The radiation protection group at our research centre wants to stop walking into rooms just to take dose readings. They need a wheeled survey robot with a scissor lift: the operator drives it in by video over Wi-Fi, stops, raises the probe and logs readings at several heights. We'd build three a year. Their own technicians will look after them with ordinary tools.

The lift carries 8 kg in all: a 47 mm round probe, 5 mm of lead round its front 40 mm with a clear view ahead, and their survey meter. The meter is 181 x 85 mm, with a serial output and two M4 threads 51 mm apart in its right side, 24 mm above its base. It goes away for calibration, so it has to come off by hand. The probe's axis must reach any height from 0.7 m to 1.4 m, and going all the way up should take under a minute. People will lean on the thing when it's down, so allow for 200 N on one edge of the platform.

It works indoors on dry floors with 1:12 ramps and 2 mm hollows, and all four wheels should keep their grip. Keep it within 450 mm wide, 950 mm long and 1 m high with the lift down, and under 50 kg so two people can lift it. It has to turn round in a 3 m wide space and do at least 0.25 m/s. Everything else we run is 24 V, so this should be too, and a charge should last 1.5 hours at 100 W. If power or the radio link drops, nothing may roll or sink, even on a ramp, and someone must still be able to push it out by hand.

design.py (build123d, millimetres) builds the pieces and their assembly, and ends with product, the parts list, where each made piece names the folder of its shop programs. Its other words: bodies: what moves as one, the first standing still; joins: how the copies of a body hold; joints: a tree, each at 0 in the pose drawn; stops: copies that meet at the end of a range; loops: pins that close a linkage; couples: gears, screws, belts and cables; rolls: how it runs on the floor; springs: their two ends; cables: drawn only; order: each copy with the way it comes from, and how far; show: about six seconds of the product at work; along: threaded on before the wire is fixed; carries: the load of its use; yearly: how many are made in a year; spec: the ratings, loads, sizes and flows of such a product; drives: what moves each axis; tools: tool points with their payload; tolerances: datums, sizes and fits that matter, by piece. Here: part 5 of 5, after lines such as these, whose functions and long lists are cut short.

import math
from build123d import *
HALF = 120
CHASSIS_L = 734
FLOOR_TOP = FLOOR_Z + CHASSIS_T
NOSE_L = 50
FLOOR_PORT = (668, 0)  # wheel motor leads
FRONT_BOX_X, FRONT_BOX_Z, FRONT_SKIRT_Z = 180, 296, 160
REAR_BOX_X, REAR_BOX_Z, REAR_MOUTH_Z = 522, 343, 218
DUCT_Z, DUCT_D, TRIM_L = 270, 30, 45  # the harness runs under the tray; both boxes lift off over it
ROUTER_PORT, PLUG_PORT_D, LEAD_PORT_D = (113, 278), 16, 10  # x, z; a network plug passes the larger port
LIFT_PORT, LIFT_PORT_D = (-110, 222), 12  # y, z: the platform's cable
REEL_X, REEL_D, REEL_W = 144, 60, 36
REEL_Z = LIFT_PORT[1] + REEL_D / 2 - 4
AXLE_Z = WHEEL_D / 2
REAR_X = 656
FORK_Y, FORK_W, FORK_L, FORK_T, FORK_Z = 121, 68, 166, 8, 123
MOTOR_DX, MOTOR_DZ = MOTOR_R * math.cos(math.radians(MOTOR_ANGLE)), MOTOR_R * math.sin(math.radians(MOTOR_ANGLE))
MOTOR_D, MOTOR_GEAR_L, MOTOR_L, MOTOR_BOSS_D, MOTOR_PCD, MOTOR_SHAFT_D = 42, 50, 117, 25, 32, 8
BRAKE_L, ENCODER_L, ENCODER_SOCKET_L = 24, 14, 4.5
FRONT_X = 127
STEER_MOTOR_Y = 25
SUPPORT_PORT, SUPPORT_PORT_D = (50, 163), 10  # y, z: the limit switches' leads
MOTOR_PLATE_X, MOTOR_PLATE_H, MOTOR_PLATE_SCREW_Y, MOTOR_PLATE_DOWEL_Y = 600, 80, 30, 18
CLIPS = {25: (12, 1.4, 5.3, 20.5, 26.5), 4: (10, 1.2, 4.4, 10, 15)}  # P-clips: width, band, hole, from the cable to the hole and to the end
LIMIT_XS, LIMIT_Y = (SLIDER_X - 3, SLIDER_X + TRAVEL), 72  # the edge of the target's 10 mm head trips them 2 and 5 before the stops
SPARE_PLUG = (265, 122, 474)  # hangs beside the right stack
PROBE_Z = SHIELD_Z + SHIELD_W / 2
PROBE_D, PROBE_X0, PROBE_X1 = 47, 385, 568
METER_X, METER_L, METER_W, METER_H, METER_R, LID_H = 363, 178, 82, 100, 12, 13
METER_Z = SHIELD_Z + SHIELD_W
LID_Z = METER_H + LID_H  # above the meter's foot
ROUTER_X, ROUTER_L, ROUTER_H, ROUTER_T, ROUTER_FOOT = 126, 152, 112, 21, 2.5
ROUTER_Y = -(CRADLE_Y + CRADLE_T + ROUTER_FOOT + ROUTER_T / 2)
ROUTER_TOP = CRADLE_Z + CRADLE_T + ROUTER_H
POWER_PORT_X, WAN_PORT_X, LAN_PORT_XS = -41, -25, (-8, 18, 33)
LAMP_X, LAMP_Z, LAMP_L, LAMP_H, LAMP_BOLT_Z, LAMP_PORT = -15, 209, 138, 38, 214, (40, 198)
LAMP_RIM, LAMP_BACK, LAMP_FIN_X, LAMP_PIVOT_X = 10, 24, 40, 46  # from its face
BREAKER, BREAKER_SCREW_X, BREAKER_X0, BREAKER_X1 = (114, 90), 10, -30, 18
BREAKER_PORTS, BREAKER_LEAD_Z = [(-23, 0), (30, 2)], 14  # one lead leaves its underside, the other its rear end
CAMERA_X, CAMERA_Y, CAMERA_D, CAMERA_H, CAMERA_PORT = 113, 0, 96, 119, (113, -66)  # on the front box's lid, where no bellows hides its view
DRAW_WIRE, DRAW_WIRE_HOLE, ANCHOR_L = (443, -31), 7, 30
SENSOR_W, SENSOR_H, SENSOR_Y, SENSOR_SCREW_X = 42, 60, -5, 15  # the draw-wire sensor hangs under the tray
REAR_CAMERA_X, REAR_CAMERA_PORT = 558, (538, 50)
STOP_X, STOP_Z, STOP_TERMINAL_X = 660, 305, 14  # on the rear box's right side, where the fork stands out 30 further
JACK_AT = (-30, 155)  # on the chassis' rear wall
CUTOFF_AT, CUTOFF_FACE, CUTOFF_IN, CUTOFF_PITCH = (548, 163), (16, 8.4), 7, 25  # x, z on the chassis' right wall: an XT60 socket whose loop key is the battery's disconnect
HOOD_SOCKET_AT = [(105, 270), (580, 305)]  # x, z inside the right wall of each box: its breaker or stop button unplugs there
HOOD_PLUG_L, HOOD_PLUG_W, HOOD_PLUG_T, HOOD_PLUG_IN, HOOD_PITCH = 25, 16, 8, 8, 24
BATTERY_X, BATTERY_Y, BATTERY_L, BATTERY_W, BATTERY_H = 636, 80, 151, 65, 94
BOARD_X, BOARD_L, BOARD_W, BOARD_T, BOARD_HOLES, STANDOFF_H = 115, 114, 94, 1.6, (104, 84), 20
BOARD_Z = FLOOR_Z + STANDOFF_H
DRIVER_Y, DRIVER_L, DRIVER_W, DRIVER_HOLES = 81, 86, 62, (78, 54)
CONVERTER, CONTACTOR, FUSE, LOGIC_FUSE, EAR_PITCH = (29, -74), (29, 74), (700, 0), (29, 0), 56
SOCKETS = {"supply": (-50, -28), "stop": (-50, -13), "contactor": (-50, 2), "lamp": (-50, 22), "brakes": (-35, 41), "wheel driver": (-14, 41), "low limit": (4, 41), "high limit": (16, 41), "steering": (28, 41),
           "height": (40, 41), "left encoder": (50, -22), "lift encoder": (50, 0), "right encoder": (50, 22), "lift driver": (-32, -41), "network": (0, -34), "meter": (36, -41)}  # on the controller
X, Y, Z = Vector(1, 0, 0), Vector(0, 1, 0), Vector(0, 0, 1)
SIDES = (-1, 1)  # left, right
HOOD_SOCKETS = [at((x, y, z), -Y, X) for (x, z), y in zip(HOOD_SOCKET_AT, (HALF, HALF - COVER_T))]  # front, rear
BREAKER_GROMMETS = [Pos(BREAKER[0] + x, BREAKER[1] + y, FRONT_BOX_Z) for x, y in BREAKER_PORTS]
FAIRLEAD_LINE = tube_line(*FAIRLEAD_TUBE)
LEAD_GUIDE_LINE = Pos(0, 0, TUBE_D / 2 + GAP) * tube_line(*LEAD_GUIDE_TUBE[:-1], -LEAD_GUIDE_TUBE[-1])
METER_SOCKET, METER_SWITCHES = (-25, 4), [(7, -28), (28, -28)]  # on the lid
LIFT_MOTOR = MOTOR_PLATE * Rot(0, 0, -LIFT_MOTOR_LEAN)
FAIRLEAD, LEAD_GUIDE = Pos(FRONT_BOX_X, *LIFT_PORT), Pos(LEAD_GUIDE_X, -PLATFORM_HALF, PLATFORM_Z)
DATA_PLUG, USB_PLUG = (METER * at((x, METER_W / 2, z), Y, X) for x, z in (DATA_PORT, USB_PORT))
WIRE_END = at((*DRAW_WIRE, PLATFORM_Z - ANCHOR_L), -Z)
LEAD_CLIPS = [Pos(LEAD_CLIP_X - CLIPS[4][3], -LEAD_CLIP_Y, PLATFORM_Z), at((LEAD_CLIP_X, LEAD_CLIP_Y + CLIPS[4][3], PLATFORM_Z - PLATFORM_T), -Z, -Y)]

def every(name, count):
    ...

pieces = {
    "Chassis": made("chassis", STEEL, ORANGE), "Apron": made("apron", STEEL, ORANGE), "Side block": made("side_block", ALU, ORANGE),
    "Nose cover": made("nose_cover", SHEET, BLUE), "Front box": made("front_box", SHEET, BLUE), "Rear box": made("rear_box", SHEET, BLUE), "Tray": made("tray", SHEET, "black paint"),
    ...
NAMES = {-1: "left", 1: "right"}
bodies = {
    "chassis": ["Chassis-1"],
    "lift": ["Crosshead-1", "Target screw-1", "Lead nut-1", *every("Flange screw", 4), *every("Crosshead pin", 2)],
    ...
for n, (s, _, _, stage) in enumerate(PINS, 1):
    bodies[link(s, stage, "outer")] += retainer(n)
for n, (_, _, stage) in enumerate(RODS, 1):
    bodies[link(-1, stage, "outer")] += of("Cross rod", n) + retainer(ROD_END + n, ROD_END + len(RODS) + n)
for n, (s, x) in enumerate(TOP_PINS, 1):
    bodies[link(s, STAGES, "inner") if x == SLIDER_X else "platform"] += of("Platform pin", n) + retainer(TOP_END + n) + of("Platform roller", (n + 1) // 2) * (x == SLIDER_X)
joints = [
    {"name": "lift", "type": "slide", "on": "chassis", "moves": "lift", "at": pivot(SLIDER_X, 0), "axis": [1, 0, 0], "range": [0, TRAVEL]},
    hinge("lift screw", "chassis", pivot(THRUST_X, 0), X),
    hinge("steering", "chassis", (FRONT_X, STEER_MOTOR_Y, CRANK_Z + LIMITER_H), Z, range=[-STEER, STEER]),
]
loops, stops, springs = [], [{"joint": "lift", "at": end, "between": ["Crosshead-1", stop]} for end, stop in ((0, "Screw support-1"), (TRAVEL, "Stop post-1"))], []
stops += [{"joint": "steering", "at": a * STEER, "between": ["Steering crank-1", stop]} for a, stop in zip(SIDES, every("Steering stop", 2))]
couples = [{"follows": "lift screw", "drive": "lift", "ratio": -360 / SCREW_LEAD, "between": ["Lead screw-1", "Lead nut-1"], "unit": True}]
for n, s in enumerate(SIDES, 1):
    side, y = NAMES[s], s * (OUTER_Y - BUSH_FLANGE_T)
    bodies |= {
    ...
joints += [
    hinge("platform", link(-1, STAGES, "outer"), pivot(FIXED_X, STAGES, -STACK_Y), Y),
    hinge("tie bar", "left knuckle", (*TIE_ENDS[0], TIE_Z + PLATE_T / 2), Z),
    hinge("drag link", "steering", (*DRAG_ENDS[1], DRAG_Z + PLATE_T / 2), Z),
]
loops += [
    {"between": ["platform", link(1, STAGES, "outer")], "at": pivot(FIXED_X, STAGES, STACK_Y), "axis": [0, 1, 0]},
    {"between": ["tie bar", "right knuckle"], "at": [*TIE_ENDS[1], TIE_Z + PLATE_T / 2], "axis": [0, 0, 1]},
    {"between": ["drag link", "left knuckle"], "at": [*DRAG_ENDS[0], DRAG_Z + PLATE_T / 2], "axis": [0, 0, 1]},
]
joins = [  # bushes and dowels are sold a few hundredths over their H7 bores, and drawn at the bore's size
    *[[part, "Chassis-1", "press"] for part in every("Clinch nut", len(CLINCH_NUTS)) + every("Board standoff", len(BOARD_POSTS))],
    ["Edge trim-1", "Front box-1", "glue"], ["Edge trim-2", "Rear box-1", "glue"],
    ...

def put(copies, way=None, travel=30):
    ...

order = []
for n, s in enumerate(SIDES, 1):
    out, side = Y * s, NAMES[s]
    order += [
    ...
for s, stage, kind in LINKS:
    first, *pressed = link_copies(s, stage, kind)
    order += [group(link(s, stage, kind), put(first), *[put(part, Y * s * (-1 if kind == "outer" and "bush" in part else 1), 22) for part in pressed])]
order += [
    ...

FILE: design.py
    put(every("Meter screw", 2), Y), put(["Data plug-1", "USB plug-1"], Y), put("Spare plug-1", Y), put("Meter card-1", Z), put("Disconnect key-1", Y),
]

# ---- Cables
# 24 V rail: two 12.8 V 10 Ah LiFePO4 batteries in series -> 20 A fuse -> loop key -> 16 A breaker -> contactor; 2.5 mm2 cores. Of their 256 Wh nine tenths are used: 2.3 h at 100 W, 1.7 h at 136 W with everything on.
# The charging socket (29.2 V, 2 A) joins behind the fuse, through a 3 A fuse of its own.
# Before a box is lifted the key is drawn, which leaves every lead to it dead. The leads of the cameras and router have no slack for that, so they are unplugged there first. The others lie in loops that let it rise 200, and then they are unplugged at its right wall.
# 24 V logic rail: breaker -> 3 A fuse -> converter (1 A) and controller (1.3 A with lamp, coil and brakes; 2 A fuse on the board); 0.75 mm2 cores. Supply, stop button and lamp have VH plugs of 2, 3 and 4 ways; the other leads at the board are 0.25 mm2, in XH or PH plugs.
# 24 V drive rail, 16 A: contactor -> both drivers. The stop button feeds the contactor's coil and both brakes, so it cuts every drive and brakes the wheels; the controller drops both when the link is lost.
# 5 V rail, 5 A: converter -> router (1 A), dome camera (1 A), rear camera (0.4 A). The controller makes its own 5 V and 3.3 V for the encoders, sensors and network module.
# Right driver: both wheel motors (2 A, limited to 4 A each). Left driver: lift motor (5 A; the driver's own limit is 7.3 A: 14.5 N m, 8 kN) and steering motor (0.5 A, limited to 1 A); cores of 1 mm2 or more.
# Each channel gets PWM and DIR and sends its current back; the controller cuts one that stays at its limit for a second. A gate on the board takes the lift's PWM away toward a limit switch that is open.
# So the payload presses on an obstacle with 350 N at most, and the lowest links carry 130 N m of the 540 at which they yield.
# Brakes: one on each wheel motor, shut by springs, 0.17 A each to open. They hold 12 N m at the wheels, where a 1:12 ramp asks 2; a lever on each frees it without power. The worms of lift and steering lock themselves.
# With the platform over 0.8 m, by the draw-wire sensor, the controller lets the wheels creep only.
# Controller sockets: three encoders, height, steering angle, two limit switches, stop button, contactor coil, brakes, lamp (0.75 A), both drivers, network, and the meter's isolated RS-232 line (TX and its ground).
RED, DARK, GREY, WHITE = "#c82828 plastic", "black rubber", "grey plastic", "#e6dcc3 plastic"
LOOM = [(r * math.cos(math.radians(a)), DUCT_Z + r * math.sin(math.radians(a))) for r, first, step in ((9.4, 0, 30), (4.7, 0, 60)) for a in range(first, 360, step)]  # places in the duct


def cable(d, finish, through):
    return {"d": d, "finish": finish, "through": [[body, [round(c, 2) for c in point], [round(c, 3) for c in way]] for body, point, way in through]}


def laid(d, finish, *corners, ends_on="chassis"):
    """Straight runs, bent at each corner to a little over three diameters."""
    points = [Vector(c) for c in corners]
    ways = [(b - a).normalized() for a, b in zip(points, points[1:])]
    through = [(points[0], ways[0])]
    for point, a, b in zip(points[1:], ways, ways[1:]):
        r, half = 3.3 * d, math.radians(a.get_angle(b) / 2)
        arc = [(point - a * r * math.tan(half), a), (point + (b - a).normalized() * r * (1 / math.cos(half) - 1), (a + b).normalized()), (point + b * r * math.tan(half), b)]
        through += [row for row in (arc if half > 0.3 else arc[::2]) if (row[0] - through[-1][0]).length > 1]
    through += [(points[-1], ways[-1])]
    return cable(d, finish, [(ends_on if k >= len(through) - 4 else "chassis", *row) for k, row in enumerate(through)])


def curve(*stretches):
    """A free curve through the points of each (body, points)."""
    rows = [(body, Vector(p)) for body, points in stretches for p in points]
    ways = [(b[1] - a[1]).normalized() for a, b in zip(rows, rows[1:])]
    return [(*row, (a + b).normalized()) for row, a, b in zip(rows, ways[:1] + ways, ways + ways[-1:])]


def hung(d, finish, *stretches):
    return cable(d, finish, curve(*stretches))


def threaded(body, place, line, *spots):
    """The points and ways of a cable in a guide tube."""
    path = place * line
    return [(body, path @ u, (path % u) * math.copysign(1, spots[-1] - spots[0])) for u in spots]


def clipped(clip, *ys):
    return [(clip * Pos(0, y, 4 / 2 + CLIPS[4][1])).position for y in ys]


def up(point, rise):
    return [point, (point[0], point[1], point[2] + rise)]


def socket(name, rise=38, pin=0):
    x, y = SOCKETS[name]
    return up((BOARD_X + x, y + pin, BOARD_Z + BOARD_T + 7), rise)


def terminal(side, y, rise=36):
    return up((BOARD_X + 37, side * DRIVER_Y + y, BOARD_Z + 13), rise)


def nose(unit_x, y, z, top):
    """From the rear face of a unit under the nose cover, up behind the front wall."""
    return [(unit_x, y, z), (NOSE_L + 11, y, z), (NOSE_L + 11, y, top)]


def duct(n, end=REAR_BOX_X + 25):
    return [(FRONT_BOX_X - 28, *LOOM[n]), (end, *LOOM[n])]


def past_motor(n, side):
    y, z = LOOM[n]
    return [*duct(n), (MOTOR_PLATE_X - 5, side * 62 + y, z), (684, side * 62 + y, z)]


def to_wheel(n, side, dx, dy):
    """Through the floor, and round to the motor's socket with slack for the fork's travel."""
    x, y = FLOOR_PORT[0] + dx, side * dy
    motor = (REAR_X + side * MOTOR_DX + 1.6 * dx, side * (FORK_Y - MOTOR_L - BRAKE_L - ENCODER_L - ENCODER_SOCKET_L), AXLE_Z + MOTOR_DZ)
    return [*past_motor(n, side), (x, y, 240), (x, y, 118), (x, -side * 68, 98), (motor[0], -side * 68, motor[2]), motor]


def to_router(x, start, top, dx, dz):
    """From a plug on the router, through the port in the front box's side."""
    px, pz = ROUTER_PORT[0] + dx, ROUTER_PORT[1] + dz
    return [*up((ROUTER_X + x, ROUTER_Y, ROUTER_TOP + start), top - ROUTER_TOP - start), *[(px, ROUTER_Y, pz)] * (top != pz), (px, -90, pz)]


def tab(y, rise):
    return up((BATTERY_X + 60, y, FLOOR_TOP + BATTERY_H + 6), rise)


def fuse(y, rise):
    return up((FUSE[0], y, FLOOR_TOP + 26), rise)


def from_jack(dy, top):
    y, z = JACK_AT[0] + dy, JACK_AT[1]
    return [(CHASSIS_L - 13, y, z), (713, y, z), (713, y, top)]


def from_cutoff(a, top):
    x, z = CUTOFF_AT[0] + a * 3.6, CUTOFF_AT[1]
    return [(x, HALF - CUTOFF_IN, z), (x, 96, z), (x, 96, top)]


def hood_pole(n, a, x):
    """Along x from a pole of box n's connector: its socket's leads leave to the rear, its plug's to the front."""
    tail = HOOD_PLUG_L if x > HOOD_SOCKET_AT[n][0] else HOOD_PLUG_IN - HOOD_PLUG_L
    end = (HOOD_SOCKETS[n] * Pos(tail, a * HOOD_PLUG_W / 4, HOOD_PLUG_T / 2)).position
    return [tuple(end), (x, end.Y, end.Z)]


def service_loop(x0, x1, y0, y1, z0, z1):
    """One flat turn of slack, which sinks from z0 to z1."""
    corners = [(x0, y0), (x1, y0), (x1, y1), (x0 + 8, y1), (x0 + 8, y0 + 8)]
    return [(x, y, z0 + (z1 - z0) * k / 4) for k, (x, y) in enumerate(corners)]


def limit_lead(x, dy):
    y, z = SUPPORT_PORT[0] + dy, SUPPORT_PORT[1]
    return [(x, LIMIT_Y - 8, z), (x, y, z), (FRONT_BOX_X + 1, y, z), (166 + dy, 62, z), (166 + dy, 62, 212)]


CONVERTER_X, CONTACTOR_X, TAB_Y = CONVERTER[0] + 17, CONTACTOR[0] + 15, BATTERY_Y + 22
BREAKER_OUT, BREAKER_IN = (tuple(port.position)[:2] for port in BREAKER_GROMMETS)
LIFT_SOCKET = (LIFT_MOTOR * Pos(-26, 64, -61)).position
cables = [
    laid(3.5, RED, *tab(44 - TAB_Y, 18), *tab(TAB_Y - 44, 18)[::-1]),  # battery link
    laid(3.5, RED, *tab(-TAB_Y, 30), *fuse(-12, 100)[::-1]),  # battery to fuse
    laid(3.5, RED, *fuse(12, 85), (684, 80, 256), *from_cutoff(1, 256)[::-1]),  # fuse to disconnect
    laid(3.5, RED, *hood_pole(0, 1, 64), *service_loop(64, 140, 48, 104, 270, 252), (134, 56, 250), *duct(0, CUTOFF_AT[0] - 3.6), *from_cutoff(-1, DUCT_Z)[::-1]),  # disconnect to the front box
    laid(3.5, DARK, *hood_pole(0, 1, 172), (172, BREAKER[1], 274), (*BREAKER_IN, 274), (*BREAKER_IN, FRONT_BOX_Z + BREAKER_LEAD_Z), (BREAKER[0] + BREAKER_X1, BREAKER_IN[1], FRONT_BOX_Z + BREAKER_LEAD_Z)),
    laid(3.5, RED, *hood_pole(0, -1, 155), (155, BREAKER[1], 266), *up((*BREAKER_OUT, FRONT_BOX_Z + 2.3), -22)[::-1]),
    laid(3.5, DARK, *terminal(1, -3.5), *past_motor(1, 1), *tab(TAB_Y, 28)[::-1]),  # battery minus
    laid(2, RED, *from_jack(1.5, 195), *fuse(-4, 24)[::-1]),  # charging plus
    laid(2, DARK, *from_jack(-1.5, 264), *tab(TAB_Y + 2, 19)[::-1]),  # charging minus
    laid(3.5, RED, *hood_pole(0, -1, 58), *service_loop(58, 136, 54, 108, 244, 226), *nose(CONTACTOR_X, 72, 160, 208)[::-1]),  # front box to contactor
    laid(3.5, RED, *nose(CONTACTOR_X, 64, 160, 205), *terminal(1, 3.5, 27)[::-1]),  # drive rail
    laid(3.5, RED, *terminal(1, 3.5, 62), *terminal(-1, 3.5, 62)[::-1]),
    laid(3.5, DARK, *terminal(1, -3.5, 56), (BOARD_X + 37, -50, 232), *terminal(-1, -3.5, 30)[::-1]),  # it ducks under the reel
    laid(2.5, RED, (LOGIC_FUSE[0], CONTACTOR[1] - 21, 160), (LOGIC_FUSE[0], 21, 160)),  # the contactor's live terminal to the logic fuse
    laid(2.5, RED, (LOGIC_FUSE[0], -21, 160), (LOGIC_FUSE[0], CONVERTER[1] + 22, 160)),  # logic fuse to converter
    laid(2.5, DARK, *terminal(-1, -3.5, 22), *nose(CONVERTER_X, -56, 158, 198)[::-1]),
    laid(3.5, DARK, *socket("supply", 30), *nose(CONVERTER_X, -60, 152, 202)[::-1]),  # two cores, from the converter's input terminals
    laid(3, GREY, *socket("contactor"), *nose(CONTACTOR_X, 57, 160, 210)[::-1]),
    *[laid(2, colour, *hood_pole(1, a, 550), *service_loop(550, 610, 30, 100, STOP_Z + a * 4, STOP_Z - 12 + a * 4), (572, 16, 284 + a * 2), (572, *LOOM[n]), *duct(n)[:1], *socket("stop", 50, -a * 4)[::-1])
      for a, colour, n in ((1, RED, 4), (-1, GREY, 5))],  # to the rear box
    *[laid(2, colour, *hood_pole(1, a, x), (x, y, STOP_Z + a * 4), (STOP_X - a * STOP_TERMINAL_X, y, STOP_Z), (STOP_X - a * STOP_TERMINAL_X, HALF - 46, STOP_Z))
      for a, colour, x, y in ((1, RED, 626, 60), (-1, GREY, 620, 54))],  # stop button
    laid(4, DARK, *socket("lamp", 108), (100, LAMP_PORT[0], 280), (100, *LAMP_PORT), (LAMP_X + LAMP_BACK, *LAMP_PORT)),  # lamp, with a loop for lifting the box
    *[laid(4, GREY, *socket(name, 28), *up((BOARD_X - 37, s * DRIVER_Y, BOARD_Z + 10), 26)[::-1]) for s, name in zip(SIDES, ("lift driver", "wheel driver"))],
    *[laid(4, DARK, *terminal(1, s * 13), *to_wheel(n, s, -3, 3), ends_on=f"{NAMES[s]} fork") for s, n in zip(SIDES, (8, 10))],  # wheel motors
    *[laid(3.5, GREY, *socket(f"{NAMES[s]} encoder"), *to_wheel(n, s, 3, 3), ends_on=f"{NAMES[s]} fork") for s, n in zip(SIDES, (7, 11))],
    *[laid(2.5, RED, *socket("brakes"), *to_wheel(n, s, 0, 5.6), ends_on=f"{NAMES[s]} fork") for s, n in zip(SIDES, (16, 17))],  # brakes
    laid(3, GREY, *socket("height"), *duct(9, 385), (400, DRAW_WIRE[1], 255), (DRAW_WIRE[0] - SENSOR_W / 2, DRAW_WIRE[1], 255)),  # height sensor
    cable(0.8, "steel", [("chassis", (*DRAW_WIRE, FRONT_BOX_Z), Z), ("platform", (WIRE_END * Pos(0, 0, 16)).position, Z)]),  # its wire
    laid(4.5, DARK, *terminal(-1, 13), *past_motor(6, -1), LIFT_SOCKET + (21, -4, 0), LIFT_SOCKET + (0, -4, 0)),  # lift motor
    laid(3.5, GREY, *socket("lift encoder"), *past_motor(12, 1), LIFT_SOCKET + (21, 4, 0), LIFT_SOCKET + (0, 4, 0)),
    *[laid(2.5, colour, *terminal(-1, y, 20), (169, y - DRIVER_Y, 198), (169, y - DRIVER_Y, 154), *up((FRONT_X + x, STEER_MOTOR_Y - 98, 134), 20)[::-1]) for colour, x, y in ((RED, 10.4, -10), (DARK, -10.4, -17))],  # steering motor
    laid(2.5, GREY, *socket("steering", 28), (172, 58, 202), (172, 58, 153), (FRONT_X + 9.6, STEER_MOTOR_Y + 7.2, 153)),
    *[laid(2.5, GREY, *limit_lead(x, dy), *socket(name)[::-1]) for name, x, dy in zip(("low limit", "high limit"), LIMIT_XS, (2, -2))],
    laid(3.5, RED, *to_router(POWER_PORT_X, 21, 286, -2.6, 2.6), *nose(CONVERTER_X, -66, 158, 240)[::-1]),  # router's 5 V
    laid(3.5, "#2a8fc8 plastic", *to_router(LAN_PORT_XS[0], 11, ROUTER_PORT[1] - 2.2, -4, -2.2), (BOARD_X, -90, BOARD_Z + 17), (BOARD_X, -BOARD_W / 2, BOARD_Z + 17)),  # network to the controller
    laid(3.5, WHITE, *to_router(LAN_PORT_XS[1], 23, 290, 2.6, 2.6)[:-1], (CAMERA_PORT[0] + 2.6, CAMERA_PORT[1], ROUTER_PORT[1] + 2.6),
         (CAMERA_PORT[0] + 2.6, CAMERA_PORT[1], FRONT_BOX_Z + 16), (CAMERA_PORT[0] + 2.6, CAMERA_Y - 49.9, FRONT_BOX_Z + 16)),  # dome camera
    laid(2.5, DARK, *nose(CONVERTER_X, -80, 158, 264), (CAMERA_PORT[0] - 3, CAMERA_PORT[1], FRONT_BOX_Z - 16),
         (CAMERA_PORT[0] - 3, CAMERA_PORT[1], FRONT_BOX_Z + 12), (CAMERA_PORT[0] - 3, CAMERA_Y - 49.9, FRONT_BOX_Z + 12)),
    *[laid(d, colour, *start, *duct(n), (REAR_CAMERA_PORT[0], REAR_CAMERA_PORT[1] + dy, 300), (REAR_CAMERA_PORT[0], REAR_CAMERA_PORT[1] + dy, z - 15), (REAR_CAMERA_PORT[0] + 5, 12, z), (REAR_CAMERA_X + 8, 12, z))
      for d, colour, start, n, dy, z in ((4, WHITE, to_router(LAN_PORT_XS[2], 11, 288, -2.6, -2.6), 2, 1.4, 412), (2.5, RED, nose(CONVERTER_X, -74, 158, 256), 13, -2, 428))],  # rear camera
    laid(3, GREY, *socket("meter", 50), (72, -41, 222), (72, -110, 222), (72, -110, 270), (98, -100, 270), (98, -76, REEL_Z), (REEL_X, -72, REEL_Z), (REEL_X, REEL_W - HALF, REEL_Z)),  # to the reel's slip rings, with a loop for lifting the box
    # The meter's serial line: 1.1 m is out with the lift down and 2.1 m at the top
    cable(4, DARK, [("chassis", (REEL_X + 20, *LIFT_PORT), X), *threaded("chassis", FAIRLEAD, FAIRLEAD_LINE, 0, 0.35, 0.55, 0.78, 1), *threaded("platform", LEAD_GUIDE, LEAD_GUIDE_LINE, 1, 0.7, 0.4, 0),
                    *curve(("platform", [(252, -83, 533), *clipped(LEAD_CLIPS[0], -8, 0, 8), (238, -10, 536), (232, 40, 548), (222, 62, 534), (230, 68, 520), *clipped(LEAD_CLIPS[1], 10, 0, -10),
                                         (290, 68, 515), (436, 68, 514), (457, 69, 534), (448, 80, 620), (424, 96, 694), *[(DATA_PLUG * Pos(0, 0, z)).position for z in (42, 26)]]))]),
    hung(3.5, DARK, ("platform", [*[(USB_PLUG * Pos(0, 0, z)).position for z in (18, 32)], (374, 88, 695), (368, 88, 580), (356, 90, 546), (330, 94, 534), (290, 100, 533), (270, 115, 531), (*SPARE_PLUG[:2], 505), SPARE_PLUG])),  # the meter's USB lead, for a laptop
    hung(4.5, DARK, ("platform", [(METER_X + METER_SOCKET[0], METER_SOCKET[1], METER_Z + LID_Z + 56), (342, 3, 848), (372, -5, 865), (394, -26, 854), (424, -50, 801), (461, -60, 688), (498, -62, 622), (610, -66, 525), (697, -66, 489),
                                  (765, -64, 475), (806, -52, 482), (795, -30, 502), (720, -18, 531), (662, -8, 562), (632, -2, 594), (608, 0, PROBE_Z), (PROBE_X1 + 26, 0, PROBE_Z)])),  # probe to meter
]

product = {
    "name": "Wheeled radiation survey robot with scissor lift",
    "yearly": 3,
    "pieces": pieces, "bodies": bodies, "joins": joins, "joints": joints, "stops": stops, "loops": loops, "couples": couples, "springs": springs, "cables": cables, "order": order,
    "tolerances": {"together": [["Lift base", name] for name in ("Slide rail", "Pivot beam", "Screw support", "Motor plate")]},  # each is screwed or clamped to the base, and its dowel holes are drilled and reamed through both
    "rolls": {"along": [-1, 0, 0], "wheels": [["left rear wheel", "Tread-1"], ["right rear wheel", "Tread-2"], ["left front wheel", "Tread-3"], ["right front wheel", "Tread-4"]]},
    "drives": [
        {"joint": "lift", "by": ["Lift gearbox-1", "Lift motor shaft-1"], "rated": 5500, "peak": 8000, "speed": 4},  # 10 N m on a 4 mm lead at 35%; screw and worm lock themselves. The board allows less with height
        {"joint": "steering", "by": ["Steering gearbox-1", "Steering motor shaft-1"], "rated": 3.5, "peak": 5, "speed": 48},  # the limiter's setting
        *[{"joint": f"{NAMES[s]} rear wheel", "by": [f"Wheel gearbox-{n}", f"Wheel motor shaft-{n}"], "rated": 5, "peak": 10, "speed": 330, "brake": True} for n, s in enumerate(SIDES, 1)],
    ],
    "tools": [{"on": "Payload plate-1", "at": [METER_X, 0, PROBE_Z], "payload_kg": 8}],
    "carries": [{"on": ["Payload plate-1"], "newtons": 80}],
    "show": [
        {"move": {"roll": 400}, "seconds": 1.5}, {"move": {"steering": 25}, "seconds": 0.5}, {"move": {"steering": -25}, "seconds": 0.7}, {"move": {"steering": 0}, "seconds": 0.4},
        {"light": True, "seconds": 0.3}, {"move": {"lift": 100}, "seconds": 2}, {"move": {"lift": 0}, "seconds": 1.5},
    ],
    "spec": {"grams": 40000, "volts": 24, "watts": 100, "run_hours": 1.5},
}
